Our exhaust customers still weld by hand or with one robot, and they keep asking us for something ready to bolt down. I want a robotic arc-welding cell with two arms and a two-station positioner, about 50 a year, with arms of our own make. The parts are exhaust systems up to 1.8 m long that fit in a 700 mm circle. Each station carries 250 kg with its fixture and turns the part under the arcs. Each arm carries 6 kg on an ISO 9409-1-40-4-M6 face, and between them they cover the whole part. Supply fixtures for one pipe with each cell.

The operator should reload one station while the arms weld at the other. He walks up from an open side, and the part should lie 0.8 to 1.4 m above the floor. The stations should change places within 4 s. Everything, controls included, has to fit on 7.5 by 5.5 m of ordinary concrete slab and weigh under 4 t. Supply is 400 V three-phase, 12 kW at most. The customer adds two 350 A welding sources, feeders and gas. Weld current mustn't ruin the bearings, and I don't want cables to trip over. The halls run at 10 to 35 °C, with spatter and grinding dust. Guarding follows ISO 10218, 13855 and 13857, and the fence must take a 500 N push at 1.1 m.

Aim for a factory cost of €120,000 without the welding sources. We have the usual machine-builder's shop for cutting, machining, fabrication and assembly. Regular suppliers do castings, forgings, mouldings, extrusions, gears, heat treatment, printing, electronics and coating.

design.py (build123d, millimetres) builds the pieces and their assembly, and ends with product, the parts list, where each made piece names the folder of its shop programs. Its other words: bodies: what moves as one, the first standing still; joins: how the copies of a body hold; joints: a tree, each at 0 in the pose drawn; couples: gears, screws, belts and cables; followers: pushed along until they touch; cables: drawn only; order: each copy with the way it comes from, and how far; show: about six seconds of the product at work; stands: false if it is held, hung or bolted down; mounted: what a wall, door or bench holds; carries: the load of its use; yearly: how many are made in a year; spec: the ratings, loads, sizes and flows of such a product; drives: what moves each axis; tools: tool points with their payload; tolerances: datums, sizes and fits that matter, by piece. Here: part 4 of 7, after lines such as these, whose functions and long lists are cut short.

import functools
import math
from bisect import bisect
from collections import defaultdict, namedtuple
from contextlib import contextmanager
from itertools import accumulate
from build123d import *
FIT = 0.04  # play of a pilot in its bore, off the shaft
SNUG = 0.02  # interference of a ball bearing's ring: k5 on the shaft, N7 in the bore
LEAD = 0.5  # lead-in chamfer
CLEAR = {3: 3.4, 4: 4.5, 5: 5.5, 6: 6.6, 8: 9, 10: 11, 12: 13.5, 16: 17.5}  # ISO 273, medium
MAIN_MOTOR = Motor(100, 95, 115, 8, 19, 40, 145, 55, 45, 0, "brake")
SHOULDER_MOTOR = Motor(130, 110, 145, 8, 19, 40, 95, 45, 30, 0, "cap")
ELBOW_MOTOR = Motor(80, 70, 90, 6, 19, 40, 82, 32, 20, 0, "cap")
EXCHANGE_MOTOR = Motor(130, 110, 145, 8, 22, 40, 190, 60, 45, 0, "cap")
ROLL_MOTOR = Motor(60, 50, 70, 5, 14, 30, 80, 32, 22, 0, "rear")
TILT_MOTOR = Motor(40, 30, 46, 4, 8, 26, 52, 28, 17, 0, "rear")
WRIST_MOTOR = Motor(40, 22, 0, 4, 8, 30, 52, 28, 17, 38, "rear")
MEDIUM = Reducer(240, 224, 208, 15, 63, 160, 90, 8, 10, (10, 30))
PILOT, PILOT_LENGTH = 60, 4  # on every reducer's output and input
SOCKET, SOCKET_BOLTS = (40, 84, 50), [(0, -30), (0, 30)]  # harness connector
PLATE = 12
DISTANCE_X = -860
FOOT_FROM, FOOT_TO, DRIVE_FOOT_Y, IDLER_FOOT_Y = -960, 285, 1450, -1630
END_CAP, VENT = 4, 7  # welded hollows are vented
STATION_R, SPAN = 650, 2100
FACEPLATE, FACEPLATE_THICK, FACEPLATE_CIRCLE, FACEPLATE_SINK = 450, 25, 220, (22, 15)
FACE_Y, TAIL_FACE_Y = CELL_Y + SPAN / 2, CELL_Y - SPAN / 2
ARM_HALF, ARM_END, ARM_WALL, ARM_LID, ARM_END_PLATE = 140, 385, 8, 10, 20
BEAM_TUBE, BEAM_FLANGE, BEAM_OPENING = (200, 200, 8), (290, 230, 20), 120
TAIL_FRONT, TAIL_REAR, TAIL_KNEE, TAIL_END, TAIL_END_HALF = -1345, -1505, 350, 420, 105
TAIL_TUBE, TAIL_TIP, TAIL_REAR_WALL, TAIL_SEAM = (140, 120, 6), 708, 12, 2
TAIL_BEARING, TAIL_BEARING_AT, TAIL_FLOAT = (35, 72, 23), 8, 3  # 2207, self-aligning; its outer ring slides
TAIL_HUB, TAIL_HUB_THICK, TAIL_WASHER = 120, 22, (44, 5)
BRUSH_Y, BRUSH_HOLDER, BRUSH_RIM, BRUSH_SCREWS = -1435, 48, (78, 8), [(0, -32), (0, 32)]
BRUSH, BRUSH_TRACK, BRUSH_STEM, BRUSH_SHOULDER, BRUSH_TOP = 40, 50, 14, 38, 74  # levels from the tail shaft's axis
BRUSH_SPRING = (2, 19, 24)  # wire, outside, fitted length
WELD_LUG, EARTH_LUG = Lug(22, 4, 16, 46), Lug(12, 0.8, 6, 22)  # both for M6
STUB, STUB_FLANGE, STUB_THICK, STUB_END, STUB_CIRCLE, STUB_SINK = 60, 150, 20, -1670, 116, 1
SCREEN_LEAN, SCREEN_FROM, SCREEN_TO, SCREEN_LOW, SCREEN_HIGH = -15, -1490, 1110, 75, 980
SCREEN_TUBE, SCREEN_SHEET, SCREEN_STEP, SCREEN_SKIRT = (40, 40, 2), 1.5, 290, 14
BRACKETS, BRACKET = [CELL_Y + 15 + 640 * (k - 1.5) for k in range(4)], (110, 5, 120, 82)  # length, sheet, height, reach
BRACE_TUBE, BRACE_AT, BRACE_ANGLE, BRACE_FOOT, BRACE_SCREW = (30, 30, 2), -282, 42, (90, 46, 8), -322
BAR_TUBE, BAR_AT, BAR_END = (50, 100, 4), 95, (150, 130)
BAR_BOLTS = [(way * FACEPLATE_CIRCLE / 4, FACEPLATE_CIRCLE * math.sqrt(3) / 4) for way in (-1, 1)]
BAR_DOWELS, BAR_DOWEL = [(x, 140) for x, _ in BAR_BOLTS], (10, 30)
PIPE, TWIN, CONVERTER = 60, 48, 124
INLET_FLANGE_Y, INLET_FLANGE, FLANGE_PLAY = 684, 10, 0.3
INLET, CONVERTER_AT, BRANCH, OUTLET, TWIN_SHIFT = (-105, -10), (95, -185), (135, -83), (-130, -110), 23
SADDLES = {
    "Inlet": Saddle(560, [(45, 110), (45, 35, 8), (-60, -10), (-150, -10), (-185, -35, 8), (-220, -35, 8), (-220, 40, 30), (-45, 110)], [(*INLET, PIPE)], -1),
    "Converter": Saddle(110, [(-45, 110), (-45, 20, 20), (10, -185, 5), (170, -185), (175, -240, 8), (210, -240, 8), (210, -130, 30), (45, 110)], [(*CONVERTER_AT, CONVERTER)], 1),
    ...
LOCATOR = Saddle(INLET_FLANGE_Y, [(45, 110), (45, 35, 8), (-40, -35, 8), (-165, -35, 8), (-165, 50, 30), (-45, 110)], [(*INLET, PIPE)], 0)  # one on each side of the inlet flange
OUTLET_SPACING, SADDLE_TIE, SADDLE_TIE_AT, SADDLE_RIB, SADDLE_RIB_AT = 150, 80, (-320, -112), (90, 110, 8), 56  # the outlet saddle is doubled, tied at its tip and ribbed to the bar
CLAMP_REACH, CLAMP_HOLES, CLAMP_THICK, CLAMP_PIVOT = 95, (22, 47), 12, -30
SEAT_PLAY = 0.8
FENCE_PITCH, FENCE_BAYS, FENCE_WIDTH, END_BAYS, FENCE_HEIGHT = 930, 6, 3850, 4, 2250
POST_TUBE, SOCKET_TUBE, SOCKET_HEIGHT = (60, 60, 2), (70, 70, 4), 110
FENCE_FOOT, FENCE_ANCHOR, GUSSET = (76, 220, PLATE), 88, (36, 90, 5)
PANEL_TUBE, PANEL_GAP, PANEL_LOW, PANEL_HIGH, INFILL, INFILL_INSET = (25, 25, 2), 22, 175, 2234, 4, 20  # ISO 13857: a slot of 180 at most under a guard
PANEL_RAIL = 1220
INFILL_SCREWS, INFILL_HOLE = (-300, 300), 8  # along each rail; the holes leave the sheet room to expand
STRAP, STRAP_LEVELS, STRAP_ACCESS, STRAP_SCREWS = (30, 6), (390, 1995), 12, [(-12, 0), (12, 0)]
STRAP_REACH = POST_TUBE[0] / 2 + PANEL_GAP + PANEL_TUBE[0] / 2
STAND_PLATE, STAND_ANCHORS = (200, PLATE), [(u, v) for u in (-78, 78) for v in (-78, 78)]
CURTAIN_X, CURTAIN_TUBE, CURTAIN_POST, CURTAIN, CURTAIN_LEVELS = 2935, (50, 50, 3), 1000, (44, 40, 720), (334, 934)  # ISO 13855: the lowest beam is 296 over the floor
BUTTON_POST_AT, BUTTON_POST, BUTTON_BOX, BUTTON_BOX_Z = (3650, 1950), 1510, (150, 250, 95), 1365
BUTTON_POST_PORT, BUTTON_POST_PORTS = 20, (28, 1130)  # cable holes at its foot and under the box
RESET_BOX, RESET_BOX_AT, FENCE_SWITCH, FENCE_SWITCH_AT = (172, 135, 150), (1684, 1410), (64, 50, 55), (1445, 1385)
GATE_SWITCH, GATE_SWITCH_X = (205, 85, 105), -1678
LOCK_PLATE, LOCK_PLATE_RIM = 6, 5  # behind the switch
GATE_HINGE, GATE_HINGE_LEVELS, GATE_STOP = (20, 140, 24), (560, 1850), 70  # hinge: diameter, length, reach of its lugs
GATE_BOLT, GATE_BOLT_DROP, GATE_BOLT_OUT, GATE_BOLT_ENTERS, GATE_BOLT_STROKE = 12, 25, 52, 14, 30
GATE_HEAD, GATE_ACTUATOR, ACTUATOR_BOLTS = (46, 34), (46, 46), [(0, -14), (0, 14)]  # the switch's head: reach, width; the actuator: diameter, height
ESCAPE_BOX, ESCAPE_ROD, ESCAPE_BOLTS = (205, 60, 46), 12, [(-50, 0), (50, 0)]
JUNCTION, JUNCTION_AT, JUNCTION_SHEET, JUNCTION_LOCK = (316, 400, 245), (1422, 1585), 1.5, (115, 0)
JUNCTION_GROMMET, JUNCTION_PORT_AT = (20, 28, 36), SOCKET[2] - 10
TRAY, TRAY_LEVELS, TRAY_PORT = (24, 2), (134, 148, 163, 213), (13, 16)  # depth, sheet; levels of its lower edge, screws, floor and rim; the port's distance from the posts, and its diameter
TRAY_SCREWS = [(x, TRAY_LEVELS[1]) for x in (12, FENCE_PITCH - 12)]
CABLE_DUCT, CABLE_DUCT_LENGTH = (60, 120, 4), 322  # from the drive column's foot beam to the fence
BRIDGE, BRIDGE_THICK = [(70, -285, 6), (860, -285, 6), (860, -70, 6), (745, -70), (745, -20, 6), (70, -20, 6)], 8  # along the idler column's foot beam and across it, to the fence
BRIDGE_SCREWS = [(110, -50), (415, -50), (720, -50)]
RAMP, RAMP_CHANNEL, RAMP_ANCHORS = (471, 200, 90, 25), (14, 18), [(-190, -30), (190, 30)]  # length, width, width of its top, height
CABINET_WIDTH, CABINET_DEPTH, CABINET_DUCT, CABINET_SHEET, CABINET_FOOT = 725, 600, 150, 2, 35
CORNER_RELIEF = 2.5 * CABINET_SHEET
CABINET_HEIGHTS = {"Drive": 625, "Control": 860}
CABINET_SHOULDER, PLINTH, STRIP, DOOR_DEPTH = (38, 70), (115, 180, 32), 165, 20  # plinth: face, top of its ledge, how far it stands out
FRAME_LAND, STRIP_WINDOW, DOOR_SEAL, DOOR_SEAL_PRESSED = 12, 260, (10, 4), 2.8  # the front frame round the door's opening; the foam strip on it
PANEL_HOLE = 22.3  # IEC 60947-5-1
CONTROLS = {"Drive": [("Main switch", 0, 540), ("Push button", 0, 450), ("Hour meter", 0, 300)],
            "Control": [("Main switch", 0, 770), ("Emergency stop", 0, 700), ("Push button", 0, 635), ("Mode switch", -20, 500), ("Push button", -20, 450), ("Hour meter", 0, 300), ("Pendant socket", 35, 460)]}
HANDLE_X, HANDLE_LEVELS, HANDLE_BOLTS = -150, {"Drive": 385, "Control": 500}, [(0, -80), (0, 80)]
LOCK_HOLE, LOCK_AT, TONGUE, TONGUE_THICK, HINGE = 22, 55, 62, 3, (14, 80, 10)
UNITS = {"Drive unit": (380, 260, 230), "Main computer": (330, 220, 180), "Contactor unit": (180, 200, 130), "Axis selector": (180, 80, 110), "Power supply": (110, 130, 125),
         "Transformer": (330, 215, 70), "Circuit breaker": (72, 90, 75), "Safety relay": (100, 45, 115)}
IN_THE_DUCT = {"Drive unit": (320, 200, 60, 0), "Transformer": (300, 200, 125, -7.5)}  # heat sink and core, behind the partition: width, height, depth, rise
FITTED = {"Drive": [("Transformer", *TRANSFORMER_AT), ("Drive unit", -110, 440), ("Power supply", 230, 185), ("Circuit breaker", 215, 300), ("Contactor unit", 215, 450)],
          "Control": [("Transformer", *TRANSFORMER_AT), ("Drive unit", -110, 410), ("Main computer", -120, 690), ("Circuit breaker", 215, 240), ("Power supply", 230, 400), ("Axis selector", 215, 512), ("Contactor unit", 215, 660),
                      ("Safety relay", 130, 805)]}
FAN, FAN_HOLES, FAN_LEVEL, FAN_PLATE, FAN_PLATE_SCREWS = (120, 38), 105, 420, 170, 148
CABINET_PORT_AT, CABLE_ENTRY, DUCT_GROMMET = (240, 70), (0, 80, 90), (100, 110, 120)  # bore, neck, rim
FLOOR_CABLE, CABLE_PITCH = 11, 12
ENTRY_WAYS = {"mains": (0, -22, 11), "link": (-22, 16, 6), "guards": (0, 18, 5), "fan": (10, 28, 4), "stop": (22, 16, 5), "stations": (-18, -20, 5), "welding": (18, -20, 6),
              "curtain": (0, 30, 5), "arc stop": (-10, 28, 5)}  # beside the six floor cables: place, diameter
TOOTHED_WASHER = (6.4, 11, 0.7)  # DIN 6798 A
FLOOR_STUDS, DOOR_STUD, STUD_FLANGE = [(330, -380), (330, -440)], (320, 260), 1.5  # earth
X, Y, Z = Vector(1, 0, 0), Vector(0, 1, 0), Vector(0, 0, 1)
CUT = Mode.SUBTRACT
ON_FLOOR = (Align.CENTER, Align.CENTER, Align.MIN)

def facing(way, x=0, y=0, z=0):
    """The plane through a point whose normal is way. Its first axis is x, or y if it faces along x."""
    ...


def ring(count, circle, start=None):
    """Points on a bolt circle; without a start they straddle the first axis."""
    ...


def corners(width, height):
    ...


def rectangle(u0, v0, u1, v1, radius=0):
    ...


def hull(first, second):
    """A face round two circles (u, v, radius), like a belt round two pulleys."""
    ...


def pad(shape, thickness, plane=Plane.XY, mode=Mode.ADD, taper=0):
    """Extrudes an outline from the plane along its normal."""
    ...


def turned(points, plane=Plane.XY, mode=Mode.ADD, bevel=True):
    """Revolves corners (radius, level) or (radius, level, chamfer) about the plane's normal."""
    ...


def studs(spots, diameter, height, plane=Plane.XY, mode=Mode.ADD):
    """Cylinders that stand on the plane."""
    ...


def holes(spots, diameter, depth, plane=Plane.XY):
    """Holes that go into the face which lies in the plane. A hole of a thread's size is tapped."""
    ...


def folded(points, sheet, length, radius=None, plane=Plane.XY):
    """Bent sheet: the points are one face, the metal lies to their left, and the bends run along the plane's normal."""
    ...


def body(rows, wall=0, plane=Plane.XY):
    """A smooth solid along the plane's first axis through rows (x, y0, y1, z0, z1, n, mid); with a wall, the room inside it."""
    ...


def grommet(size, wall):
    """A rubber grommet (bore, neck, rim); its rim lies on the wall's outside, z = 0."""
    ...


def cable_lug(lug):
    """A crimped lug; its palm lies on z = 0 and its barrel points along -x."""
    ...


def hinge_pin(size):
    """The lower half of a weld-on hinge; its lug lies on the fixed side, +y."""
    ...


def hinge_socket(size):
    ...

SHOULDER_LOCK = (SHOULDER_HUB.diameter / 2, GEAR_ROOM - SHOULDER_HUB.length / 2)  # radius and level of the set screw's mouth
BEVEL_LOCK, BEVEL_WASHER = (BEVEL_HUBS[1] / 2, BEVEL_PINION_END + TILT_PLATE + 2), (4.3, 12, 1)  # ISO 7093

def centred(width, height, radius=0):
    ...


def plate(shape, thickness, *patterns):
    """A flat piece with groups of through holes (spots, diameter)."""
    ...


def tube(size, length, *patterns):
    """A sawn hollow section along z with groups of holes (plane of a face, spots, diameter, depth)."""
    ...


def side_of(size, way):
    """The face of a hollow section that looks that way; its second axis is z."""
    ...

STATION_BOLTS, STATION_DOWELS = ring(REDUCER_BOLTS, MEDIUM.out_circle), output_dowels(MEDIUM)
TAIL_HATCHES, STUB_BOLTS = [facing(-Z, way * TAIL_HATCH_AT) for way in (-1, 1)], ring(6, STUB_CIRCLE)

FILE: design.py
def make_tail_shaft():
    """Only the bearing's own length is a press seat; z as on its sleeve."""
    tight, pilot, face = (TAIL_BEARING[0] + SNUG) / 2, (PILOT - FIT) / 2, TAIL_FACE_Y - FACEPLATE_THICK - TAIL_REAR
    shoulder, collar, track = TAIL_BEARING_AT + TAIL_BEARING[2], TAIL_WASHER[0] / 2, BRUSH_TRACK / 2
    with BuildPart() as shaft:
        turned([(0, TAIL_BEARING_AT), (tight, TAIL_BEARING_AT, 1), (tight, shoulder), (collar, shoulder, LEAD), (collar, shoulder + 8), (track, shoulder + 8, 1), (track, face - TAIL_HUB_THICK),
                (TAIL_HUB / 2, face - TAIL_HUB_THICK, 1), (TAIL_HUB / 2, face, 1), (pilot, face), (pilot, face + PILOT_LENGTH, LEAD), (0, face + PILOT_LENGTH)])
        holes(STATION_BOLTS, MEDIUM.out_bolt, TAIL_HUB_THICK, Plane.XY.offset(face))
        holes([(0, 0)], 10, 24, facing(-Z, z=TAIL_BEARING_AT))
    return shaft.part


def make_tail_washer():
    return plate(Face(Wire.make_circle(TAIL_WASHER[0] / 2)), TAIL_WASHER[1], ([(0, 0)], CLEAR[10]))


def make_brush_holder():
    """Insulates a weld-current brush; z is the distance from the tail shaft's axis."""
    deck, (rim, thick), ceiling = TAIL_TUBE[1] / 2, BRUSH_RIM, BRUSH_SHOULDER + BRUSH_SPRING[2]
    stem, bore, guide, low = (BRUSH_HOLDER - 0.2) / 2, (BRUSH + 0.25) / 2, (BRUSH_STEM + 0.5) / 2, BRUSH_TRACK / 2 + 2
    with BuildPart() as holder:
        turned([(bore, low), (stem, low, LEAD), (stem, deck), (rim / 2, deck), (rim / 2, deck + thick, 1), (guide, deck + thick), (guide, ceiling), (bore, ceiling)])
        holes(BRUSH_SCREWS, CLEAR[5], thick, Plane.XY.offset(deck + thick))
    return holder.part


def brush_blank():
    low = math.sqrt(BRUSH_TRACK ** 2 - BRUSH ** 2) / 2 + 1
    with BuildPart() as blank:
        turned([(0, low), (BRUSH / 2, low), (BRUSH / 2, BRUSH_SHOULDER), (BRUSH_STEM / 2, BRUSH_SHOULDER), (BRUSH_STEM / 2, BRUSH_TOP, LEAD), (0, BRUSH_TOP)])
        holes([(0, 0)], 6, 14, Plane.XY.offset(BRUSH_TOP))
    return blank.part


def make_brush():
    """A bronze shoe, hollowed to the tail shaft, on which it runs in copper paste."""
    with BuildPart() as brush:
        add(brush_blank())
        holes([(0, 0)], BRUSH_TRACK, 2 * BRUSH, facing(Y, y=BRUSH))
    return brush.part


def make_weld_lug():
    return cable_lug(WELD_LUG)


def make_brush_spring():
    wire, outside, length = BRUSH_SPRING
    with BuildPart() as spring:
        turned([(outside / 2 - wire, 0), (outside / 2, 0), (outside / 2, length), (outside / 2 - wire, length)])
    return spring.part


def make_idler_stub():
    """Piloted in the tail cross-arm and bolted to it."""
    radius, pilot, seat_y = (STUB + SNUG) / 2, (PILOT - FIT) / 2, TAIL_REAR + STUB_SINK
    shoulder, length = seat_y - IDLER_FOOT_Y - 39.7, seat_y - STUB_END
    with BuildPart() as stub:
        turned([(0, -PILOT_LENGTH), (pilot, -PILOT_LENGTH, LEAD), (pilot, 0), (STUB_FLANGE / 2, 0, LEAD), (STUB_FLANGE / 2, STUB_THICK, 2), (radius + 8, STUB_THICK), (radius + 8, shoulder, 1), (radius, shoulder), (radius, length, 1.5), (0, length)])
        studs(STUB_BOLTS, CLEAR[12], STUB_THICK, mode=CUT)
    return stub.part


# ---------------------------------------------------------------- glare screen: x across it, z up from the beam's face
SCREEN = Pos(0, 0, BEAM_TUBE[1] / 2) * Rot(0, SCREEN_LEAN, 0)
SCREEN_BOLT_Z = SCREEN_LOW + SCREEN_TUBE[0] / 2
SCREEN_MIDDLE = (SCREEN_FROM + SCREEN_TO) / 2


def make_screen_top_rail():
    return tube(SCREEN_TUBE, SCREEN_TO - SCREEN_FROM)


def make_screen_bottom_rail():
    return tube(SCREEN_TUBE, SCREEN_TO - SCREEN_FROM, (side_of(SCREEN_TUBE, X), [(0, y - SCREEN_FROM) for y in BRACKETS], CLEAR[10], SCREEN_TUBE[0]))


def make_screen_upright():
    return tube(SCREEN_TUBE, SCREEN_HIGH - SCREEN_LOW - 2 * SCREEN_TUBE[1], (side_of(SCREEN_TUBE, X), [(0, 40)], VENT, SCREEN_TUBE[2]))


def screen_sheet(end):
    way = math.copysign(1, end - SCREEN_MIDDLE)
    inner, edge, knee = SCREEN_MIDDLE + way / 2, end - way * 6, end - way * SCREEN_STEP
    return plate([(inner, SCREEN_SKIRT), (knee, SCREEN_SKIRT, 3), (knee, SCREEN_LOW + 6, 3), (edge, SCREEN_LOW + 6, 3), (edge, SCREEN_HIGH - 6, 3), (inner, SCREEN_HIGH - 6)], SCREEN_SHEET,
                 ([(y, SCREEN_BOLT_Z) for y in BRACKETS if (y - SCREEN_MIDDLE) * way > 0], CLEAR[10]))


def make_screen_far_sheet():
    return screen_sheet(SCREEN_TO)


def make_screen_near_sheet():
    return screen_sheet(SCREEN_FROM)


def screen_bracket(offset):
    """An angle on the beam whose upright leg lies against the screen at that offset from its middle."""
    length, sheet, height, reach = BRACKET
    lean, way = math.radians(SCREEN_LEAN), math.copysign(1, offset)
    top = (SCREEN * Pos(offset, 0, height)).position
    points = [(top.X, top.Z), (offset / math.cos(lean), BEAM_TUBE[1] / 2), (way * reach, BEAM_TUBE[1] / 2)]
    with BuildPart() as bracket:
        folded(points[::int(way)], sheet, length, plane=facing(-Y, y=length / 2))
        holes([(0, 0)], CLEAR[10], 40, Plane(SCREEN * facing(X, offset + 20, 0, SCREEN_BOLT_Z).location))
    return bracket.part


def make_open_bracket():
    return screen_bracket(SCREEN_TUBE[0] / 2 + SCREEN_SHEET)


def make_closed_bracket():
    return screen_bracket(-SCREEN_TUBE[0] / 2)


BRACE_START = Vector(BRACE_AT, 0, ARM_HALF + BRACE_FOOT[2])
BRACE_TOP_MITRE = BRACE_ANGLE + SCREEN_LEAN
BRACE_LENGTH = (-SCREEN_TUBE[0] / 2 - Plane(SCREEN).to_local_coords(BRACE_START).X) / math.cos(math.radians(BRACE_TOP_MITRE))


def make_brace():
    with BuildPart() as brace:
        add(Pos(0, 0, -40) * tube(BRACE_TUBE, BRACE_LENGTH + 80))
        split(bisect_by=Plane((0, 0, 0), z_dir=Z.rotate(Axis.Y, BRACE_ANGLE - 90)))
        split(bisect_by=Plane((0, 0, BRACE_LENGTH), z_dir=-Z.rotate(Axis.Y, BRACE_TOP_MITRE)))
    return brace.part


def make_brace_foot():
    length, width, thickness = BRACE_FOOT
    return plate(rectangle(BRACE_SCREW - 16, -width / 2, BRACE_SCREW - 16 + length, width / 2, 4), thickness, ([(BRACE_SCREW, 0)], CLEAR[8]))


# ---------------------------------------------------------------- fixture
def make_fixture_bar():
    return tube(BAR_TUBE, SPAN - 2 * PLATE)


def make_bar_end():
    width, height = BAR_END
    return plate(rectangle(-width / 2, BAR_AT - height / 2, width / 2, BAR_AT + height / 2, 12), PLATE, (BAR_BOLTS, CLEAR[12]), (BAR_DOWELS, BAR_DOWEL[0]), ([(0, BAR_AT)], 14))


def clamp_point(saddle):
    x, z, diameter = saddle.seats[0]
    return x, z - diameter / 2


def clamp_bolts(saddle):
    x, z = clamp_point(saddle)
    return [(x + saddle.clamp * CLAMP_REACH, z + down) for down in CLAMP_HOLES]


def saddle_plate(saddle):
    """Sits astride the bar; the pipes lie in its seats."""
    half, low = BAR_TUBE[0] / 2 + 0.2, BAR_AT - BAR_TUBE[1] / 2
    with BuildPart() as piece:
        pad(saddle.outline, PLATE)
        pad(rectangle(-half, low, half, low + BAR_TUBE[1], 3), PLATE, mode=CUT)
        for x, z, diameter in saddle.seats:
            radius = (diameter + SEAT_PLAY) / 2
            pad(rectangle(x - radius, z - 200, x + radius, z + diameter / 2, radius), PLATE, mode=CUT)
        if saddle.clamp:
            studs(clamp_bolts(saddle), 8, PLATE, mode=CUT)
    return piece.part


def make_inlet_saddle():
    return saddle_plate(SADDLES["Inlet"])


def make_converter_saddle():
    return saddle_plate(SADDLES["Converter"])


def make_branch_saddle():
    return saddle_plate(SADDLES["Branch"])


def make_outlet_saddle():
    return saddle_plate(SADDLES["Outlet"])


def make_saddle_tie():
    return plate(centred(OUTLET_SPACING - PLATE, SADDLE_TIE), PLATE)


def make_saddle_rib():
    reach, length, sheet = SADDLE_RIB
    return plate([(0, 0), (0, length), (-10, length), (-reach, 10), (-reach, 0)], sheet)


def make_flange_locator():
    """Two of these take the work's inlet flange between them, and so place it along the bar."""
    return saddle_plate(LOCATOR)


def make_clamp_base():
    """A side-mounted toggle clamp; its links are left undrawn."""
    with BuildPart() as base:
        pad(rectangle(CLAMP_REACH - 16, CLAMP_PIVOT - 14, CLAMP_REACH + 16, 60, 8), CLAMP_THICK, Plane.XY.offset(-CLAMP_THICK / 2))
        pad(rectangle(0, -100, 200, 8), 6.2, Plane.XY.offset(-3.1), CUT)
        holes([(CLAMP_REACH, CLAMP_PIVOT)], 8.1, CLAMP_THICK, Plane.XY.offset(CLAMP_THICK / 2))
        holes([(CLAMP_REACH, down) for down in CLAMP_HOLES], CLEAR[8], CLAMP_THICK, Plane.XY.offset(CLAMP_THICK / 2))
    return base.part


def make_clamp_lever():
    """Arm, spindle and handle, shut: the pad presses toward +y at the origin."""
    grip = Plane((CLAMP_REACH + 18, CLAMP_PIVOT - 24, -5.5), x_dir=(2, -1, 0), z_dir=Z)
    with BuildPart() as lever:
        pad([(CLAMP_REACH + 10, CLAMP_PIVOT + 10, 8), (-12, -24, 4), (-12, -42, 4), (CLAMP_REACH - 10, -44), (CLAMP_REACH + 42, -75), (CLAMP_REACH + 50, -61), (CLAMP_REACH + 14, -42)], 6, Plane.XY.offset(-3))
        studs([(CLAMP_REACH, CLAMP_PIVOT)], 8, CLAMP_THICK - 1, Plane.XY.offset(0.5 - CLAMP_THICK / 2))
        turned([(0, 0), (5.5, 0), (5.5, 12), (4, 12), (4, 56), (0, 56)], facing(-Y))
        pad(rectangle(26, -11, 115, 11, 8), 11, grip)
    return lever.part


def pipe_run(stations, diameter):
    """A bent pipe through corners (x, y, z)."""
    path = Wire(FilletPolyline(*stations, radius=1.6 * diameter, mode=Mode.PRIVATE).edges())
    return Solid.sweep(Face(Wire.make_circle(diameter / 2, Plane(path @ 0, z_dir=path % 0))), path)


def exhaust_runs():
    along = lambda spot, y, shift=0: (spot[0] + shift, y, spot[1] + shift)
    with BuildLine():
        runs = [pipe_run([along(INLET, INLET_FLANGE_Y - 4), along(INLET, 480), along(CONVERTER_AT, 290), along(CONVERTER_AT, 200)], PIPE),
                pipe_run([along(CONVERTER_AT, 20), along(CONVERTER_AT, -60), along(BRANCH, -200), along(BRANCH, -280)], PIPE)]
        return runs + [pipe_run([along(BRANCH, -280, shift), along(BRANCH, -560, shift), along(OUTLET, -790, shift), along(OUTLET, -1060, shift)], TWIN) for shift in (-TWIN_SHIFT, TWIN_SHIFT)]


def make_exhaust():
    """The work: inlet flange, catalytic converter, branch flange and twin pipes; its bores are left undrawn"""
    runs = exhaust_runs()
    with BuildPart() as exhaust:
        turned([(0, 5), (PIPE / 2 + 1, 5), (CONVERTER / 2, 45), (CONVERTER / 2, 185), (PIPE / 2 + 1, 225), (0, 225)], facing(Y, CONVERTER_AT[0], 0, CONVERTER_AT[1]))
        pad(hull(*((BRANCH[0] + shift, BRANCH[1] + shift, 36) for shift in (-TWIN_SHIFT, TWIN_SHIFT))), 20, facing(-Y, y=-270))
        pad([(INLET[0] + u, INLET[1] + v, 22) for u, v in ring(3, 150, 0)], INLET_FLANGE, facing(-Y, y=INLET_FLANGE_Y))
        add(runs)
    return exhaust.part


# ================================================================ fence and stands
PANEL_WIDTHS = {"Side": FENCE_PITCH - POST_TUBE[0] - 2 * PANEL_GAP, "End": FENCE_WIDTH / END_BAYS - POST_TUBE[0] - 2 * PANEL_GAP}
POST_LENGTH = FENCE_HEIGHT - FENCE_FOOT[2] - 4
TAPPING_PILOT, SMALL_PILOT = 4.9, 3.8
RAIL_LEVELS = (PANEL_LOW + PANEL_TUBE[1] / 2, PANEL_RAIL, PANEL_HIGH - PANEL_TUBE[1] / 2)
INFILL_SPOTS = [(u, z) for u in INFILL_SCREWS for z in RAIL_LEVELS]


def post(*patterns):
    spots = [(u, z - FENCE_FOOT[2]) for z in STRAP_LEVELS for u, _ in STRAP_SCREWS]
    trays = [(u, TRAY_LEVELS[1] - FENCE_FOOT[2]) for u, _ in STRAP_SCREWS]  # through both walls: the trays hang inside one fence and outside the other
    return tube(POST_TUBE, POST_LENGTH, *((side_of(POST_TUBE, way), spots, TAPPING_PILOT, POST_TUBE[2]) for way in (-X, -Y)), (side_of(POST_TUBE, Y), trays, TAPPING_PILOT, POST_TUBE[1]), *patterns)


def make_post():
    return post()


def make_latch_post():
    """Carries the gate switch's actuator, whose screws are reached through the inner wall."""
    spots = [(u, GATE_BOLT_Z - FENCE_FOOT[2] + v) for u, v in ACTUATOR_BOLTS]
    return post((side_of(POST_TUBE, -Y), spots, CLEAR[5], POST_TUBE[2]), (side_of(POST_TUBE, Y), spots, STRAP_ACCESS, POST_TUBE[2]))


def tube_plug(size):
    width, _, wall = size
    with BuildPart() as plug:
        pad(centred(width, width, 2 * wall), 4)
        pad(centred(width - 2 * wall, width - 2 * wall, wall), -14)
        pad(centred(width - 2 * wall - 5, width - 2 * wall - 5, 1), -14, mode=CUT)
    return plug.part


def make_post_plug():
    return tube_plug(POST_TUBE)


def make_curtain_post_plug():
    return tube_plug(CURTAIN_TUBE)


def make_button_post_plug():
    return tube_plug(SOCKET_TUBE)


def make_post_socket():
    return tube(SOCKET_TUBE, SOCKET_HEIGHT, (side_of(SOCKET_TUBE, Y), [(0, SOCKET_HEIGHT - 30)], CLEAR[8], SOCKET_TUBE[2]))


def make_fence_foot():
    return plate(centred(*FENCE_FOOT[:2], 6), FENCE_FOOT[2], (ring(2, 2 * FENCE_ANCHOR), CLEAR[12]))


def make_corner_foot():
    half, reach = FENCE_FOOT[0] / 2, FENCE_FOOT[1] / 2
    arm = [Vector(reach, -half), Vector(reach, half), Vector(half, half)]
    return plate([(*tuple(p.rotate(Axis.Z, 90 * k))[:2], 6) for k in range(4) for p in arm], FENCE_FOOT[2], (ring(4, 2 * FENCE_ANCHOR, 0), CLEAR[12]))


def make_gusset():
    reach, height, sheet = GUSSET
    return plate([(0, 0), (reach, 0), (reach, 8), (8, height), (0, height)], sheet)


def make_panel_upright():
    """The screws' heads pass the inner wall and bear on the outer one."""
    spots = [(0, z - PANEL_LOW) for z in STRAP_LEVELS]
    return tube(PANEL_TUBE, PANEL_HIGH - PANEL_LOW, (side_of(PANEL_TUBE, -Y), spots, CLEAR[6], PANEL_TUBE[2]), (side_of(PANEL_TUBE, Y), spots, STRAP_ACCESS, PANEL_TUBE[2]))


def make_gate_upright():
    return tube(PANEL_TUBE, PANEL_HIGH - PANEL_LOW, (side_of(PANEL_TUBE, Y), [(0, 60)], VENT, PANEL_TUBE[2]))


def make_gate_stop():
    """Shuts on the latch post's outer face"""
    return plate(rectangle(8 - GATE_STOP, -STRAP[0] / 2, 8, STRAP[0] / 2, 5), STRAP[1])


def make_gate_hinge_pin():
    return hinge_pin(GATE_HINGE)


def make_gate_hinge_socket():
    return hinge_socket(GATE_HINGE)


def rail(kind):
    """The infill is screwed to its +x face."""
    length = PANEL_WIDTHS[kind] - 2 * PANEL_TUBE[0]
    return tube(PANEL_TUBE, length, (side_of(PANEL_TUBE, X), [(0, length / 2 + u) for u in INFILL_SCREWS], TAPPING_PILOT, PANEL_TUBE[2]))


def make_side_rail():
    return rail("Side")


def make_end_rail():
    return rail("End")


def box_bolts(size):
    """The two M5 in the back of a bought box (width, height, depth)."""
    return [(way * (size[0] / 2 - 18), 0) for way in (-1, 1)]


JUNCTION_BOLTS = corners(JUNCTION[0] - 70, JUNCTION[1] - 70)
GATE_SWITCH_AT = (GATE_SWITCH_X, RAIL_LEVELS[1] - (PANEL_TUBE[1] + GATE_SWITCH[1]) / 2 - 1)
GATE_BOLT_Z = GATE_SWITCH_AT[1] - GATE_BOLT_DROP
LOCK_CENTRE = facing(Z, GATE_SWITCH_X % FENCE_PITCH - FENCE_PITCH / 2, GATE_SWITCH_AT[1])  # the switch's middle on the gate


def infill(kind, *mounts, strapped=True):
    """Tinted sheet; each mount is the place of a box along the fence, the way that the panel runs there, and the box's screws."""
    half = PANEL_WIDTHS[kind] / 2 - INFILL_INSET + 6
    spots = [(way * (x % FENCE_PITCH - FENCE_PITCH / 2 + u), z + v) for (x, z), way, bolts in mounts for u, v in bolts]
    notches = [(way * (PANEL_WIDTHS[kind] - PANEL_TUBE[0]) / 2, z) for way in (-1, 1) for z in STRAP_LEVELS]
    return plate(rectangle(-half, PANEL_LOW, half, PANEL_HIGH, 3), INFILL, (INFILL_SPOTS, INFILL_HOLE), *([(notches, 18)] * strapped), *([(spots, CLEAR[5])] if spots else []))


def make_side_infill():
    return infill("Side")


def make_end_infill():
    return infill("End")


def make_reset_infill():
    return infill("Side", (RESET_BOX_AT, -1, box_bolts(RESET_BOX)), (FENCE_SWITCH_AT, -1, box_bolts(FENCE_SWITCH)))


def make_junction_infill():
    return infill("Side", (JUNCTION_AT, 1, JUNCTION_BOLTS + SOCKET_BOLTS))


def make_gate_infill():
    """The escape release's rod and screws pass it, and the heads of the switch's screws lie in it."""
    with BuildPart() as sheet:
        add(infill("Side", strapped=False))
        studs([(0, 0), *box_bolts(GATE_SWITCH)], ESCAPE_ROD + 2, INFILL, LOCK_CENTRE, CUT)
        studs(ESCAPE_BOLTS, INFILL_HOLE, INFILL, LOCK_CENTRE, CUT)
    return sheet.part


def make_lock_plate():
    """Welded into the corner between the gate's upright and its middle rail, it takes the pull on the lock into the frame"""
    x, z, _ = LOCK_CENTRE.origin
    with BuildPart() as piece:
        pad(rectangle(PANEL_TUBE[0] - PANEL_WIDTHS["Side"] / 2, z - GATE_SWITCH[1] / 2 - LOCK_PLATE_RIM, x + GATE_SWITCH[0] / 2 + LOCK_PLATE_RIM, PANEL_RAIL - PANEL_TUBE[1] / 2), LOCK_PLATE)
        for spots, diameter in (([(0, 0)], ESCAPE_ROD + 2), (box_bolts(GATE_SWITCH), CLEAR[5]), (ESCAPE_BOLTS, 5)):
            studs(spots, diameter, LOCK_PLATE, LOCK_CENTRE, CUT)
    return piece.part


def strap(low):
    return plate(rectangle(low, -STRAP[0] / 2, STRAP_REACH + 12, STRAP[0] / 2, 5), STRAP[1], (STRAP_SCREWS, CLEAR[6]), ([(x, 0) for x in (-STRAP_REACH, STRAP_REACH) if x > low], 6))


def make_long_strap():
    return strap(-STRAP_REACH - 12)


def make_short_strap():
    return strap(-22)


def stand_plate():
    return plate(centred(STAND_PLATE[0], STAND_PLATE[0], 8), STAND_PLATE[1], (STAND_ANCHORS, CLEAR[12]), ([(0, 0)], 20))


def make_curtain_foot():
    return stand_plate()


def make_button_foot():
    return stand_plate()


def make_curtain_post():
    return tube(CURTAIN_TUBE, CURTAIN_POST, (side_of(CURTAIN_TUBE, Y), [(0, z) for z in CURTAIN_LEVELS], CLEAR[5], CURTAIN_TUBE[1]))


BUTTON_BOX_BOLTS = [(0, way * (BUTTON_BOX[1] / 2 - 25)) for way in (-1, 1)]


def make_button_post():
    ports = [(side_of(SOCKET_TUBE, way), [(0, z)], BUTTON_POST_PORT, SOCKET_TUBE[2]) for way, z in zip((-Y, X), BUTTON_POST_PORTS)]
    return tube(SOCKET_TUBE, BUTTON_POST, (side_of(SOCKET_TUBE, X), [(0, BUTTON_BOX_Z + v) for _, v in BUTTON_BOX_BOLTS], CLEAR[5], SOCKET_TUBE[0]), *ports)

def bought_box(size, bolts, radius=6):
    """A closed unit whose back lies on z = 0."""
    with BuildPart() as box:
        pad(centred(*size[:2], radius), size[2])
        chamfer(box.edges().group_by(Axis.Z)[-1], radius / 2)
        studs(bolts, 5, 14, mode=CUT)
    return box.part


CURTAIN_BOLTS = [(0, z - sum(CURTAIN_LEVELS) / 2) for z in CURTAIN_LEVELS]


def make_light_curtain():
    width, depth, length = CURTAIN
    with BuildPart() as curtain:
        add(bought_box((width, length, depth), CURTAIN_BOLTS, 4))
        pad(centred(width - 20, length - 8, 3), -1, Plane.XY.offset(depth), CUT)
    return curtain.part


def make_operator_box():
    return bought_box(BUTTON_BOX, BUTTON_BOX_BOLTS)


def make_reset_box():
    return bought_box(RESET_BOX, box_bolts(RESET_BOX))


def make_fence_switch():
    return bought_box(FENCE_SWITCH, box_bolts(FENCE_SWITCH), 4)


GATE_BOLT_AXIS = facing(X, 0, -GATE_BOLT_DROP, GATE_BOLT_OUT - LOCK_PLATE)  # in the switch
GATE_BOLT_COLLAR = 20 - GATE_SWITCH[0] / 2


def make_gate_switch():
    """Its head reads the actuator's code; it throws the bolt, and reports the gate shut, only while that is before it."""
    reach, width = GATE_HEAD
    with BuildPart() as switch:
        add(bought_box(GATE_SWITCH, box_bolts(GATE_SWITCH)))
        pad(centred(width, width, 4), -reach, GATE_BOLT_AXIS.offset(-GATE_SWITCH[0] / 2))
        for x in (-30, 35):
            studs([(0, 0)], 22, 5, facing(Y, x, GATE_SWITCH[1] / 2, 0.6 * GATE_SWITCH[2]))
        holes([(0, 0)], GATE_BOLT + 0.2, GATE_SWITCH[0] / 2 + reach, GATE_BOLT_AXIS)
        studs([(0, 0)], GATE_BOLT + 4.2, GATE_BOLT_STROKE + 20, GATE_BOLT_AXIS.offset(GATE_BOLT_COLLAR), CUT)
        studs([(0, 0)], ESCAPE_ROD + 0.2, 12, mode=CUT)
    return switch.part


def make_gate_bolt():
    """The switch's locking bolt, thrown"""
    tip, radius = GATE_ACTUATOR[0] / 2 - GATE_BOLT_ENTERS - GATE_SWITCH_X % FENCE_PITCH, GATE_BOLT / 2
    with BuildPart() as bolt:
        turned([(0, tip), (radius, tip, 2), (radius, GATE_BOLT_COLLAR), (radius + 2, GATE_BOLT_COLLAR), (radius + 2, GATE_BOLT_COLLAR + 20), (0, GATE_BOLT_COLLAR + 20)], GATE_BOLT_AXIS)
    return bolt.part


def make_gate_actuator():
    """The coded half of the gate switch, on the latch post; the bolt enters its side."""
    diameter, height = GATE_ACTUATOR
    with BuildPart() as actuator:
        turned([(0, 0), (diameter / 2, 0), (diameter / 2, height, 3), (0, height)])
        holes([(0, 0)], GATE_BOLT + 2, GATE_BOLT_ENTERS + 3, facing(X, diameter / 2, 0, GATE_BOLT_OUT - PANEL_TUBE[1]))
        studs(ACTUATOR_BOLTS, 5, 14, mode=CUT)
    return actuator.part


def make_escape_release():
    """On the gate's inside; its rod draws the switch's bolt, also without power."""
    with BuildPart() as release:
        add(bought_box(ESCAPE_BOX, ESCAPE_BOLTS))
        studs(ESCAPE_BOLTS, CLEAR[5], ESCAPE_BOX[2], mode=CUT)
        studs([(0, 0)], ESCAPE_ROD, INFILL + LOCK_PLATE + 10, facing(-Z))
    return release.part


def make_escape_knob():
    """A palm button"""
    return make_operator_stop()


def mushroom():
    turned([(0, 0), (15, 0), (15, 14), (11, 14), (11, 22), (20, 24), (20, 34, 4), (0, 36)])


def make_operator_stop():
    with BuildPart() as stop:
        mushroom()
    return stop.part


def make_reset_mushroom():
    with BuildPart() as button:
        mushroom()
        Cylinder(34, 3, align=ON_FLOOR)
    return button.part


def flat_button():
    turned([(0, 0), (15, 0), (15, 12, 1.5), (12, 12), (12, 14, 1), (0, 14)])


def make_operator_button():
    with BuildPart() as button:
        flat_button()
    return button.part


def make_reset_button():
    return make_operator_button()


JUNCTION_LID_SCREWS = [(0, way * (JUNCTION[1] / 2 - 50)) for way in (-1, 1)]


def make_junction_box():
    """Back and sides, with a return flange on each side for the lid."""
    (width, height, depth), sheet = JUNCTION, JUNCTION_SHEET
    half, front = width / 2 - 0.5, depth - sheet
    with BuildPart() as box:
        folded([(24 - half, front), (-half, front), (-half, 0), (half, 0), (half, front), (half - 24, front)], sheet, height - 4 * sheet - 1, plane=facing(-Y, y=height / 2 - 2 * sheet - 0.5))
        holes(JUNCTION_BOLTS, SMALL_PILOT, sheet, facing(-Z))
        holes(SOCKET_BOLTS, CLEAR[5], sheet, facing(-Z))
        holes([(way * (half - 13), v) for way in (-1, 1) for _, v in JUNCTION_LID_SCREWS], SMALL_PILOT, sheet, Plane.XY.offset(front))
    return box.part


def make_junction_lid():
    """Top, front and underside."""
    (width, height, depth), sheet = JUNCTION, JUNCTION_SHEET
    with BuildPart() as lid:
        folded([(height / 2, 0), (height / 2, depth), (-height / 2, depth), (-height / 2, 0)], sheet, width, plane=facing(X, -width / 2))
        holes([(way * (width / 2 - 13.5), v) for way in (-1, 1) for _, v in JUNCTION_LID_SCREWS], CLEAR[5], sheet, Plane.XY.offset(depth))
        holes([(0, 0)], JUNCTION_GROMMET[1], sheet, facing(-Y, 0, -height / 2, JUNCTION_PORT_AT))
        holes([JUNCTION_LOCK], PANEL_HOLE, sheet, Plane.XY.offset(depth))
    return lid.part


def make_junction_lock():
    """A quarter-turn lock with a slot for its key; its cam is left undrawn"""
    with BuildPart() as lock:
        turned([(0, 0), (14, 0), (14, 5, 2), (0, 5)])
        pad(centred(3, 14), -3, Plane.XY.offset(5), CUT)
        panel_neck()
    return lock.part


def make_junction_grommet():
    return grommet(JUNCTION_GROMMET, JUNCTION_SHEET)


def make_cable_tray():
    """Hangs between two fence posts. By its port the cables drop to the distance beam; the strip on the port's edge is left undrawn"""
    (depth, sheet), (low, _, floor, rim), (out, port) = TRAY, TRAY_LEVELS, TRAY_PORT
    with BuildPart() as tray:
        folded([(low, 0), (floor, 0), (floor, depth), (rim, depth)], sheet, FENCE_PITCH - 2, plane=facing(X, 1))
        holes(TRAY_SCREWS, CLEAR[6], sheet, Plane.XY.offset(sheet))
        holes([(0, 0)], port, sheet, facing(Y, DISTANCE_X % FENCE_PITCH, floor, out))
    return tray.part


def make_cable_duct():
    return tube(CABLE_DUCT, CABLE_DUCT_LENGTH)


def make_cable_bridge():
    """Lies on the idler column's foot beam, over the cables between that and the fence"""
    return plate(BRIDGE, BRIDGE_THICK, (BRIDGE_SCREWS, CLEAR[8]))


def make_cable_ramp():
    """Its anchors' heads lie below its top"""
    (length, width, crown, height), (slot, high) = RAMP, RAMP_CHANNEL
    end, top = facing(X, -length / 2), Plane.XY.offset(height)
    with BuildPart() as ramp:
        pad([(-width / 2, 0), (width / 2, 0), (width / 2, 3), (crown / 2, height), (-crown / 2, height), (-width / 2, 3)], length, end)
        pad(rectangle(-slot / 2, -1, slot / 2, high), length, end, CUT)
        holes(RAMP_ANCHORS, CLEAR[12], height, top)
        holes(RAMP_ANCHORS, 28, height - PLATE, top)
    return ramp.part


# ================================================================ controller: the origin is the middle of a cabinet's rear edge, on its floor's underside
HALF, SHELL_FRONT = CABINET_WIDTH / 2, DOOR_DEPTH - CABINET_DEPTH
CABINET_FEET = [(u, v) for v in (-60, SHELL_FRONT + 30) for u in (-HALF + 68, HALF - 68)]
PARTITION = facing(-Y, y=-CABINET_DUCT)
FRAME_FRONT = SHELL_FRONT - CABINET_SHEET
DOOR_LEFT, DOOR_LOW, DOOR_EDGE = STRIP + 3 - HALF, PLINTH[1] + 2, FRAME_FRONT - DOOR_SEAL_PRESSED


def unit_bolts(unit):
    width = UNITS[unit][0]
    return [(way * (width / 2 + 10), 0) for way in (-1, 1)]


def shoulders(height, inset=0):
    across, down = CABINET_SHOULDER
    return [(HALF - inset, CABINET_SHEET), (HALF - inset, height - down), (HALF - across, height - inset), (across - HALF, height - inset), (inset - HALF, height - down), (inset - HALF, CABINET_SHEET)]


def cabinet_shell(kind):
    """The lower one's roof has holes for the screws that hold the upper one's front feet."""
    with BuildPart() as shell:
        folded(shoulders(CABINET_HEIGHTS[kind]), CABINET_SHEET, -SHELL_FRONT - CABINET_DUCT, plane=PARTITION)
        if kind == "Drive":
            holes(CABINET_FEET[2:], CLEAR[8], CABINET_SHEET, Plane.XY.offset(CABINET_HEIGHTS[kind]))
    return shell.part


def cabinet_partition(kind):
    """Carries the electrics."""
    screws = [(x + u, z + v) for unit, x, z in FITTED[kind] for u, v in unit_bolts(unit)]
    with BuildPart() as partition:
        add(plate(rectangle(-HALF, CABINET_SHEET, HALF, CABINET_HEIGHTS[kind], 3), CABINET_SHEET, (screws, TAPPING_PILOT), ([CABINET_PORT_AT], CABLE_ENTRY[1])))
        for unit, x, z in FITTED[kind]:
            if unit in IN_THE_DUCT:
                width, height, _, rise = IN_THE_DUCT[unit]
                pad(centred(width + 2, height + 2), CABINET_SHEET, facing(Z, x, z + rise), CUT)
    return partition.part


def cabinet_frame(kind):
    """Welded on the shell's front, it closes the corners over the shoulders and the plinth, and carries the door's seal"""
    height, (across, down), land = CABINET_HEIGHTS[kind], CABINET_SHOULDER, FRAME_LAND
    corner = [(HALF - land, height - down - 3, 6), (HALF - across - 7, height - land, 6)]
    with BuildPart() as frame:
        pad(rectangle(-HALF, CABINET_SHEET, HALF, height), CABINET_SHEET)
        pad([(DOOR_LEFT + land, height - land, 6), (DOOR_LEFT + land, DOOR_LOW + land, 6), (HALF - land, DOOR_LOW + land, 6), *corner], CABINET_SHEET, mode=CUT)
        pad([(STRIP - HALF - land, height - land, 6), (STRIP - HALF - land, STRIP_WINDOW, 6), (land - HALF, STRIP_WINDOW, 6), *((-u, v, r) for u, v, r in corner)], CABINET_SHEET, mode=CUT)
    return frame.part


def door_seal(kind):
    """Foam strip on the front frame."""
    (width, thickness), high = DOOR_SEAL, CABINET_HEIGHTS[kind]
    with BuildPart() as seal:
        pad(rectangle(DOOR_LEFT - 2, DOOR_LOW - 2, HALF, high), thickness)
        pad(rectangle(DOOR_LEFT - 2 + width, DOOR_LOW - 2 + width, HALF - width, high - width), thickness, mode=CUT)
    return seal.part


def cabinet_duct(kind):
    """The cooling duct behind the partition, with the fan's opening and the air inlets."""
    height, front, back = CABINET_HEIGHTS[kind], CABINET_SHEET - CABINET_DUCT, facing(-Y, y=-CABINET_SHEET)
    with BuildPart() as duct:
        folded([(HALF, front), (HALF, 0), (-HALF, 0), (-HALF, front)], CABINET_SHEET, height - CABINET_SHEET - CORNER_RELIEF, plane=Plane.XY.offset(CABINET_SHEET))
        folded([(0, height - 40), (0, height), (front, height)], CABINET_SHEET, CABINET_WIDTH - 2 * CORNER_RELIEF, plane=facing(X, CORNER_RELIEF - HALF))
        pad(centred(FAN[0] + 6, FAN[0] + 6, 6), CABINET_SHEET, facing(Y, y=-CABINET_SHEET, z=FAN_LEVEL), CUT)
        holes([(u, FAN_LEVEL + v) for u, v in corners(FAN_PLATE_SCREWS, FAN_PLATE_SCREWS)], SMALL_PILOT, CABINET_SHEET, back)
        holes([CABINET_PORT_AT], DUCT_GROMMET[1], CABINET_SHEET, back)
        for level in range(60, 116, 14):
            pad(rectangle(-150, level - 4, 150, level + 4, 4), -CABINET_SHEET, back, CUT)
    return duct.part


def make_fan_plate():
    """Comes off with the fan."""
    with BuildPart() as grille:
        add(plate(centred(FAN_PLATE, FAN_PLATE, 8), CABINET_SHEET, (corners(FAN_HOLES, FAN_HOLES), CLEAR[4]), (corners(FAN_PLATE_SCREWS, FAN_PLATE_SCREWS), CLEAR[5])))
        for level in range(-49, 50, 7):
            half = round(math.sqrt((FAN[0] / 2 - 3) ** 2 - level ** 2))
            pad(rectangle(-half, level - 2, half, level + 2, 2), CABINET_SHEET, mode=CUT)
    return grille.part


def make_duct_grommet():
    return grommet(DUCT_GROMMET, CABINET_SHEET)


def make_cable_entry():
    """A split rubber insert that seals and grips each cable"""
    ways = [((k - 2.5) * CABLE_PITCH, 0, FLOOR_CABLE) for k in range(6)] + list(ENTRY_WAYS.values())
    with BuildPart() as entry:
        add(grommet(CABLE_ENTRY, CABINET_SHEET))
        for u, v, d in ways:
            studs([(u, -v)], d, 20, Plane.XY.offset(-10), CUT)
    return entry.part


def make_cabinet_floor():
    return plate(rectangle(-HALF, -CABINET_DEPTH - PLINTH[2], HALF, 0, 3), CABINET_SHEET, (CABINET_FEET, CLEAR[8]))


def make_plinth():
    face, top, out = PLINTH
    front, knee = -CABINET_DEPTH - out, face - CORNER_RELIEF
    with BuildPart() as plinth:
        folded([(FRAME_FRONT, top), (-CABINET_DEPTH, top), (front, face), (front, CABINET_SHEET)], CABINET_SHEET, CABINET_WIDTH - 2 * CORNER_RELIEF, plane=facing(X, CORNER_RELIEF - HALF))
        folded([(-HALF, FRAME_FRONT), (-HALF, front), (HALF, front), (HALF, FRAME_FRONT)], CABINET_SHEET, knee - CABINET_SHEET, plane=Plane.XY.offset(CABINET_SHEET))
        for x in (-HALF, HALF - CABINET_SHEET):
            pad([(FRAME_FRONT, knee), (front + 14, knee), (-CABINET_DEPTH + 4, top - 4), (FRAME_FRONT, top - 4)], CABINET_SHEET, facing(X, x))
    return plinth.part


def front_panel(kind, left, right, edge, *patterns):
    """A pan over the plinth's ledge. Its flanges meet at the corners, which are welded shut; the beads are left undrawn"""
    low, high, sheet, bend = DOOR_LOW, CABINET_HEIGHTS[kind], CABINET_SHEET, 2 * CABINET_SHEET - CABINET_DEPTH
    with BuildPart() as panel:
        folded([(left, edge), (left, -CABINET_DEPTH), (right, -CABINET_DEPTH), (right, edge)], sheet, high - low - 2 * CORNER_RELIEF, plane=Plane.XY.offset(low + CORNER_RELIEF))
        folded([(edge, high), (-CABINET_DEPTH, high), (-CABINET_DEPTH, low), (edge, low)], sheet, right - left - 2 * CORNER_RELIEF, plane=facing(X, left + CORNER_RELIEF))
        for x in (left, right - sheet):
            pad(rectangle(bend, low, edge, high), sheet, facing(X, x))
        for z in (low, high - sheet):
            pad(rectangle(left + sheet + 0.5, bend, right - sheet - 0.5, edge), sheet, Plane.XY.offset(z))
        for spots, diameter in patterns:
            holes(spots, diameter, sheet, facing(-Y, y=-CABINET_DEPTH))
    return panel.part


def control_spot(u, z):
    return STRIP / 2 - HALF + u, z


def cabinet_strip(kind):
    return front_panel(kind, -HALF, STRIP - HALF, FRAME_FRONT, ([control_spot(u, z) for _, u, z in CONTROLS[kind]], PANEL_HOLE))


def cabinet_door(kind):
    return front_panel(kind, DOOR_LEFT, HALF, DOOR_EDGE, ([(HANDLE_X, HANDLE_LEVELS[kind] + v) for _, v in HANDLE_BOLTS], CLEAR[5]), ([(HANDLE_X, HANDLE_LEVELS[kind] + LOCK_AT)], LOCK_HOLE))


def make_drive_shell():
    return cabinet_shell("Drive")


def make_drive_duct():
    return cabinet_duct("Drive")


def make_drive_partition():
    return cabinet_partition("Drive")


def make_drive_frame():
    return cabinet_frame("Drive")


def make_drive_door_seal():
    return door_seal("Drive")


def make_drive_strip():
    return cabinet_strip("Drive")


def make_drive_door():
    return cabinet_door("Drive")


def make_control_shell():
    return cabinet_shell("Control")


def make_control_duct():
    return cabinet_duct("Control")


def make_control_partition():
    return cabinet_partition("Control")


def make_control_frame():
    return cabinet_frame("Control")


def make_control_door_seal():
    return door_seal("Control")


def make_control_strip():
    return cabinet_strip("Control")


def make_control_door():
    return cabinet_door("Control")


def make_drive_unit():
    return cabinet_unit("Drive unit")


def make_main_computer():
    return cabinet_unit("Main computer")


def make_contactor_unit():
    return cabinet_unit("Contactor unit")


def make_axis_selector():
    return cabinet_unit("Axis selector")


def make_safety_relay():
    """Worked by the light curtain."""
    return cabinet_unit("Safety relay")


def make_circuit_breaker():
    return cabinet_unit("Circuit breaker")


def make_power_supply():
    return cabinet_unit("Power supply")


def make_transformer():
    return cabinet_unit("Transformer")


def make_cabinet_foot():
    with BuildPart() as foot:
        turned([(0, 0), (26, 0, 3), (28, CABINET_FOOT), (4, CABINET_FOOT), (4, CABINET_FOOT + 12, 0.8), (0, CABINET_FOOT + 12)])
        holes([(0, 0)], 8, 20, facing(-Z))
    return foot.part


def make_hinge_pin():
    return hinge_pin(HINGE)


def make_hinge_socket():
    return hinge_socket(HINGE)


def make_earth_stud():
    with BuildPart() as stud:
        turned([(0, 0), (7, 0), (7, STUD_FLANGE), (3, STUD_FLANGE), (3, 12, 0.6), (0, 12)])
    return stud.part


def make_toothed_washer():
    """Its teeth are left undrawn"""
    bore, outside, thickness = TOOTHED_WASHER
    return plate(Face(Wire.make_circle(outside / 2)), thickness, ([(0, 0)], bore))


def make_earth_lug():
    return cable_lug(EARTH_LUG)


def make_door_handle():
    with BuildPart() as handle:
        add(bought_box((36, 210, 20), HANDLE_BOLTS, 8))
        pad(rectangle(-10, -95, 10, 35, 6), 8, Plane.XY.offset(20))
        holes([(0, LOCK_AT)], 16.1, 20, Plane.XY.offset(20))
        holes([(0, LOCK_AT)], 22.1, 5, Plane.XY.offset(20))
    return handle.part


def make_lock_plug():
    with BuildPart() as plug:
        turned([(0, -DOOR_DEPTH), (8, -DOOR_DEPTH), (8, 15), (11, 15), (11, 22, 1), (0, 22)])
        pad(centred(8, 8), 0.5 - TONGUE_THICK, Plane.XY.offset(-DOOR_DEPTH))
        studs([(0, 0)], 5, 16, Plane.XY.offset(-DOOR_DEPTH - TONGUE_THICK), CUT)
    return plug.part


def make_lock_tongue():
    """Sits on the plug's square and, turned shut, reaches behind the front frame"""
    with BuildPart() as tongue:
        pad(hull((0, 0, 10), (7 - TONGUE, 0, 7)), TONGUE_THICK)
        pad(centred(8.1, 8.1), TONGUE_THICK, mode=CUT)
    return tongue.part


def panel_neck():
    """The threaded neck of a panel device; the contact block that is clipped on behind it is left undrawn"""
    turned([(0, 0), (11, 0), (11, -24, 1), (0, -24)])


def make_weld_socket():
    with BuildPart() as socket:
        turned([(7, 0), (18, 0), (18, 20, 2), (7, 20)])
        panel_neck()
    return socket.part


def make_panel_nut():
    with BuildPart() as nut:
        pad(ring(8, 32), 8)
        studs([(0, 0)], 22, 8, mode=CUT)
    return nut.part


def make_emergency_stop():
    with BuildPart() as stop:
        mushroom()
        panel_neck()
    return stop.part


def make_push_button():
    with BuildPart() as button:
        flat_button()
        panel_neck()
    return button.part


def rotary_switch(diameter):
    with BuildPart() as switch:
        turned([(0, 0), (diameter / 2, 0), (diameter / 2, 12, 2), (0, 12)])
        pad(centred(0.2 * diameter, 0.9 * diameter, 2), 16, Plane.XY.offset(12))
        panel_neck()
    return switch.part


def make_main_switch():
    return rotary_switch(54)


def make_mode_switch():
    return rotary_switch(36)


def make_hour_meter():
    with BuildPart() as meter:
        pad(centred(48, 48, 4), 8)
        pad(centred(34, 12, 1), -1, Plane.XY.offset(8), CUT)
        panel_neck()
    return meter.part


def make_pendant_socket():
    with BuildPart() as socket:
        turned([(0, 0), (16, 0), (16, 22, 1), (11, 22), (8, 44), (0, 44)])
        panel_neck()
    return socket.part


def cabinet_unit(unit):
    """A closed module with shallow grooves across its front and two ears; what gives off most heat stands out behind it."""
    width, height, depth = UNITS[unit]
    with BuildPart() as module:
        pad(centred(width, height, 4), depth)
        pad(centred(width + 40, 40, 4), 3)
        for k in (-1, 0, 1):
            pad(rectangle(15 - width / 2, k * height / 4 - 8, width / 2 - 15, k * height / 4 + 8), -4, Plane.XY.offset(depth), CUT)
        holes(unit_bolts(unit), CLEAR[6], 3, Plane.XY.offset(3))
        if unit in IN_THE_DUCT:
            wide, high, deep, rise = IN_THE_DUCT[unit]
            pad(centred(wide, high, 4), -deep, facing(Z, y=rise))
    return module.part


def make_cabinet_fan():
    with BuildPart() as fan:
        pad(centred(FAN[0], FAN[0], 6), FAN[1])
        turned([(24, 4), (FAN[0] / 2 - 3, 4), (FAN[0] / 2 - 3, FAN[1]), (24, FAN[1])], mode=CUT)
        studs(corners(FAN_HOLES, FAN_HOLES), 4, 12, mode=CUT)
    return fan.part


PENDANT_THICK = 52


def make_pendant():
    with BuildPart() as pendant:
        pad([(-145, -95, 45), (60, -118, 200), (150, -95, 70), (150, 95, 70), (60, 118, 200), (-145, 95, 45)], PENDANT_THICK)
        fillet(pendant.edges().group_by(Axis.Z)[-1], 14)
        pad(rectangle(-110, -66, 45, 66, 4), -3, Plane.XY.offset(PENDANT_THICK), CUT)
    return pendant.part


def make_pendant_screen():
    return plate(rectangle(-110, -66, 45, 66, 4), 2)


def make_pendant_joystick():
    with BuildPart() as stick:
        turned([(0, 0), (36, 0), (30, 8), (9, 14), (9, 28), (17, 32), (17, 48, 4), (0, 48)])
    return stick.part


def make_pendant_stop():
    return make_operator_stop()


# ================================================================ putting it together: each copy is noted with its place, its body and its step
PLACES, BODIES = defaultdict(list), defaultdict(list, {"floor": []})
JOINS, JOINTS, COUPLES, FOLLOWERS, DRIVES, TOOLS, CARRIES, MOUNTED = [], [], [], [], [], [], [], []
STEPS, PLUGS = [[]], {}


def step(names, way, travel):
    STEPS[-1].append({"put": names, "from": [round(v, 5) for v in way], "travel": travel})


def detour(*moves):
    """The last step takes these moves, from its place outward."""
    STEPS[-1][-1] = {"put": STEPS[-1][-1]["put"], "path": [[round(v, 3) for v in move] for move in moves]}


def join(kind, name, *others):
    JOINS.extend([name, other, kind] for other in others)


@contextmanager
def aside(name, way, travel):
    """What is put inside this block is built on a bench, and then comes in as one."""
    STEPS.append([])
    yield
    steps = STEPS.pop()
    STEPS[-1].append({"group": name, "steps": steps})
    step(["@" + name], way, travel)


class Link:
    """A frame of reference on one body."""

    def __init__(self, body, frame=Location()):
        self.body, self.frame = body, frame

    def at(self, place, body=None):
        return Link(body or self.body, self.frame * (place.location if isinstance(place, Plane) else place))

    def point(self, x=0, y=0, z=0):
        return [round(v, 3) for v in (self.frame * Pos(x, y, z)).position]

    def way(self, vector=Z):
        return (self.frame * Pos(vector)).position - self.frame.position

    def add(self, piece, place=Location()):
        PLACES[piece].append(self.at(place).frame)
        name = f"{piece}-{len(PLACES[piece])}"
        BODIES[self.body].append(name)
        return name

    def put(self, piece, place=Location(), way=Z, travel=80):
        """One copy, which comes from the given way of this frame."""
        name = self.add(piece, place)
        step([name], self.way(way), travel)
        return name

    def each(self, piece, plane, spots, travel=80):
        """Copies at spots of a plane, which come along its normal."""
        face = self.at(plane)
        names = [face.add(piece, Pos(*spot)) for spot in spots]
        step(names, face.way(), travel)
        return names

    def screws(self, kind, d, length, plane, spots, reach=None, beside=None):
        """Screws whose heads bear in the plane. In a tight place they are first brought in from beside."""
        names = self.each(f"{kind} screw M{d}x{length}", plane, spots, reach or length + 15)
        if beside:
            detour(self.at(plane).way() * (reach or length + 5), beside)
        return names

    def screws_round(self, kind, d, length, plane, spots, reach=None):
        """Screws round something that overhangs them: each is brought in from its own side."""
        for spot in spots:
            self.screws(kind, d, length, plane, [spot], reach, self.at(plane).way(Vector(*spot).normalized()) * 200)

    def dowels(self, size, plane, spots, depth, holder, kind="Dowel", beside=None):
        """Dowels (diameter, length) that are pressed so deep into the holder's face."""
        names = self.each(f"{kind} {size[0]}x{size[1]}", plane.offset(-depth), spots, depth + 10)
        if beside:
            detour(self.at(plane).way() * (depth + 25), beside)
        join("press", holder, *names)
        return names

    def plugs(self, ports):
        for plane, _ in ports:
            self.each("Grease plug", plane, [(0, 0)], 20)

    def hinge(self, name, moving, axis=Z, limits=None, **more):
        JOINTS.append({"name": name, "type": "hinge", "on": self.body, "moves": moving.body, "at": self.point(), "axis": list(self.way(axis)), **({"range": limits} if limits else {}), **more})


def couple(follows, drive, ratio, between, unit=False):
    COUPLES.append({"follows": follows, "drive": drive, "ratio": ratio, "between": between, **({"unit": True} if unit else {})})


def bearing(name, outer, inner, place, way, travel=40):
    rings = [outer.add(f"{name} outer ring", place), inner.add(f"{name} inner ring", place)]
    step(rings, outer.way(way), travel)
    return rings


Rating = namedtuple("Rating", "name motor torque")
MAIN, SHOULDER = Rating("Main motor", MAIN_MOTOR, 4.77), Rating("Shoulder motor", SHOULDER_MOTOR, 4.77)
ELBOW, EXCHANGE = Rating("Elbow motor", ELBOW_MOTOR, 2.39), Rating("Exchange motor", EXCHANGE_MOTOR, 14.3)
ROLL, TILT, WRIST = Rating("Roll motor", ROLL_MOTOR, 1.27), Rating("Tilt motor", TILT_MOTOR, 0.477), Rating("Wrist motor", WRIST_MOTOR, 0.477)
EFFICIENCY, OVERLOAD = 0.85, 2.5
A4_LIMITS, A5_LIMITS, A6_LIMITS = (76, 125), (24, 50), (15, 25)  # N m, rated and peak: the drive unit limits the current to what these reducers and gears bear
LOCKS = {"Bevel pinion": BEVEL_LOCK[1], "Shoulder reducer input": SHOULDER_LOCK[1]}
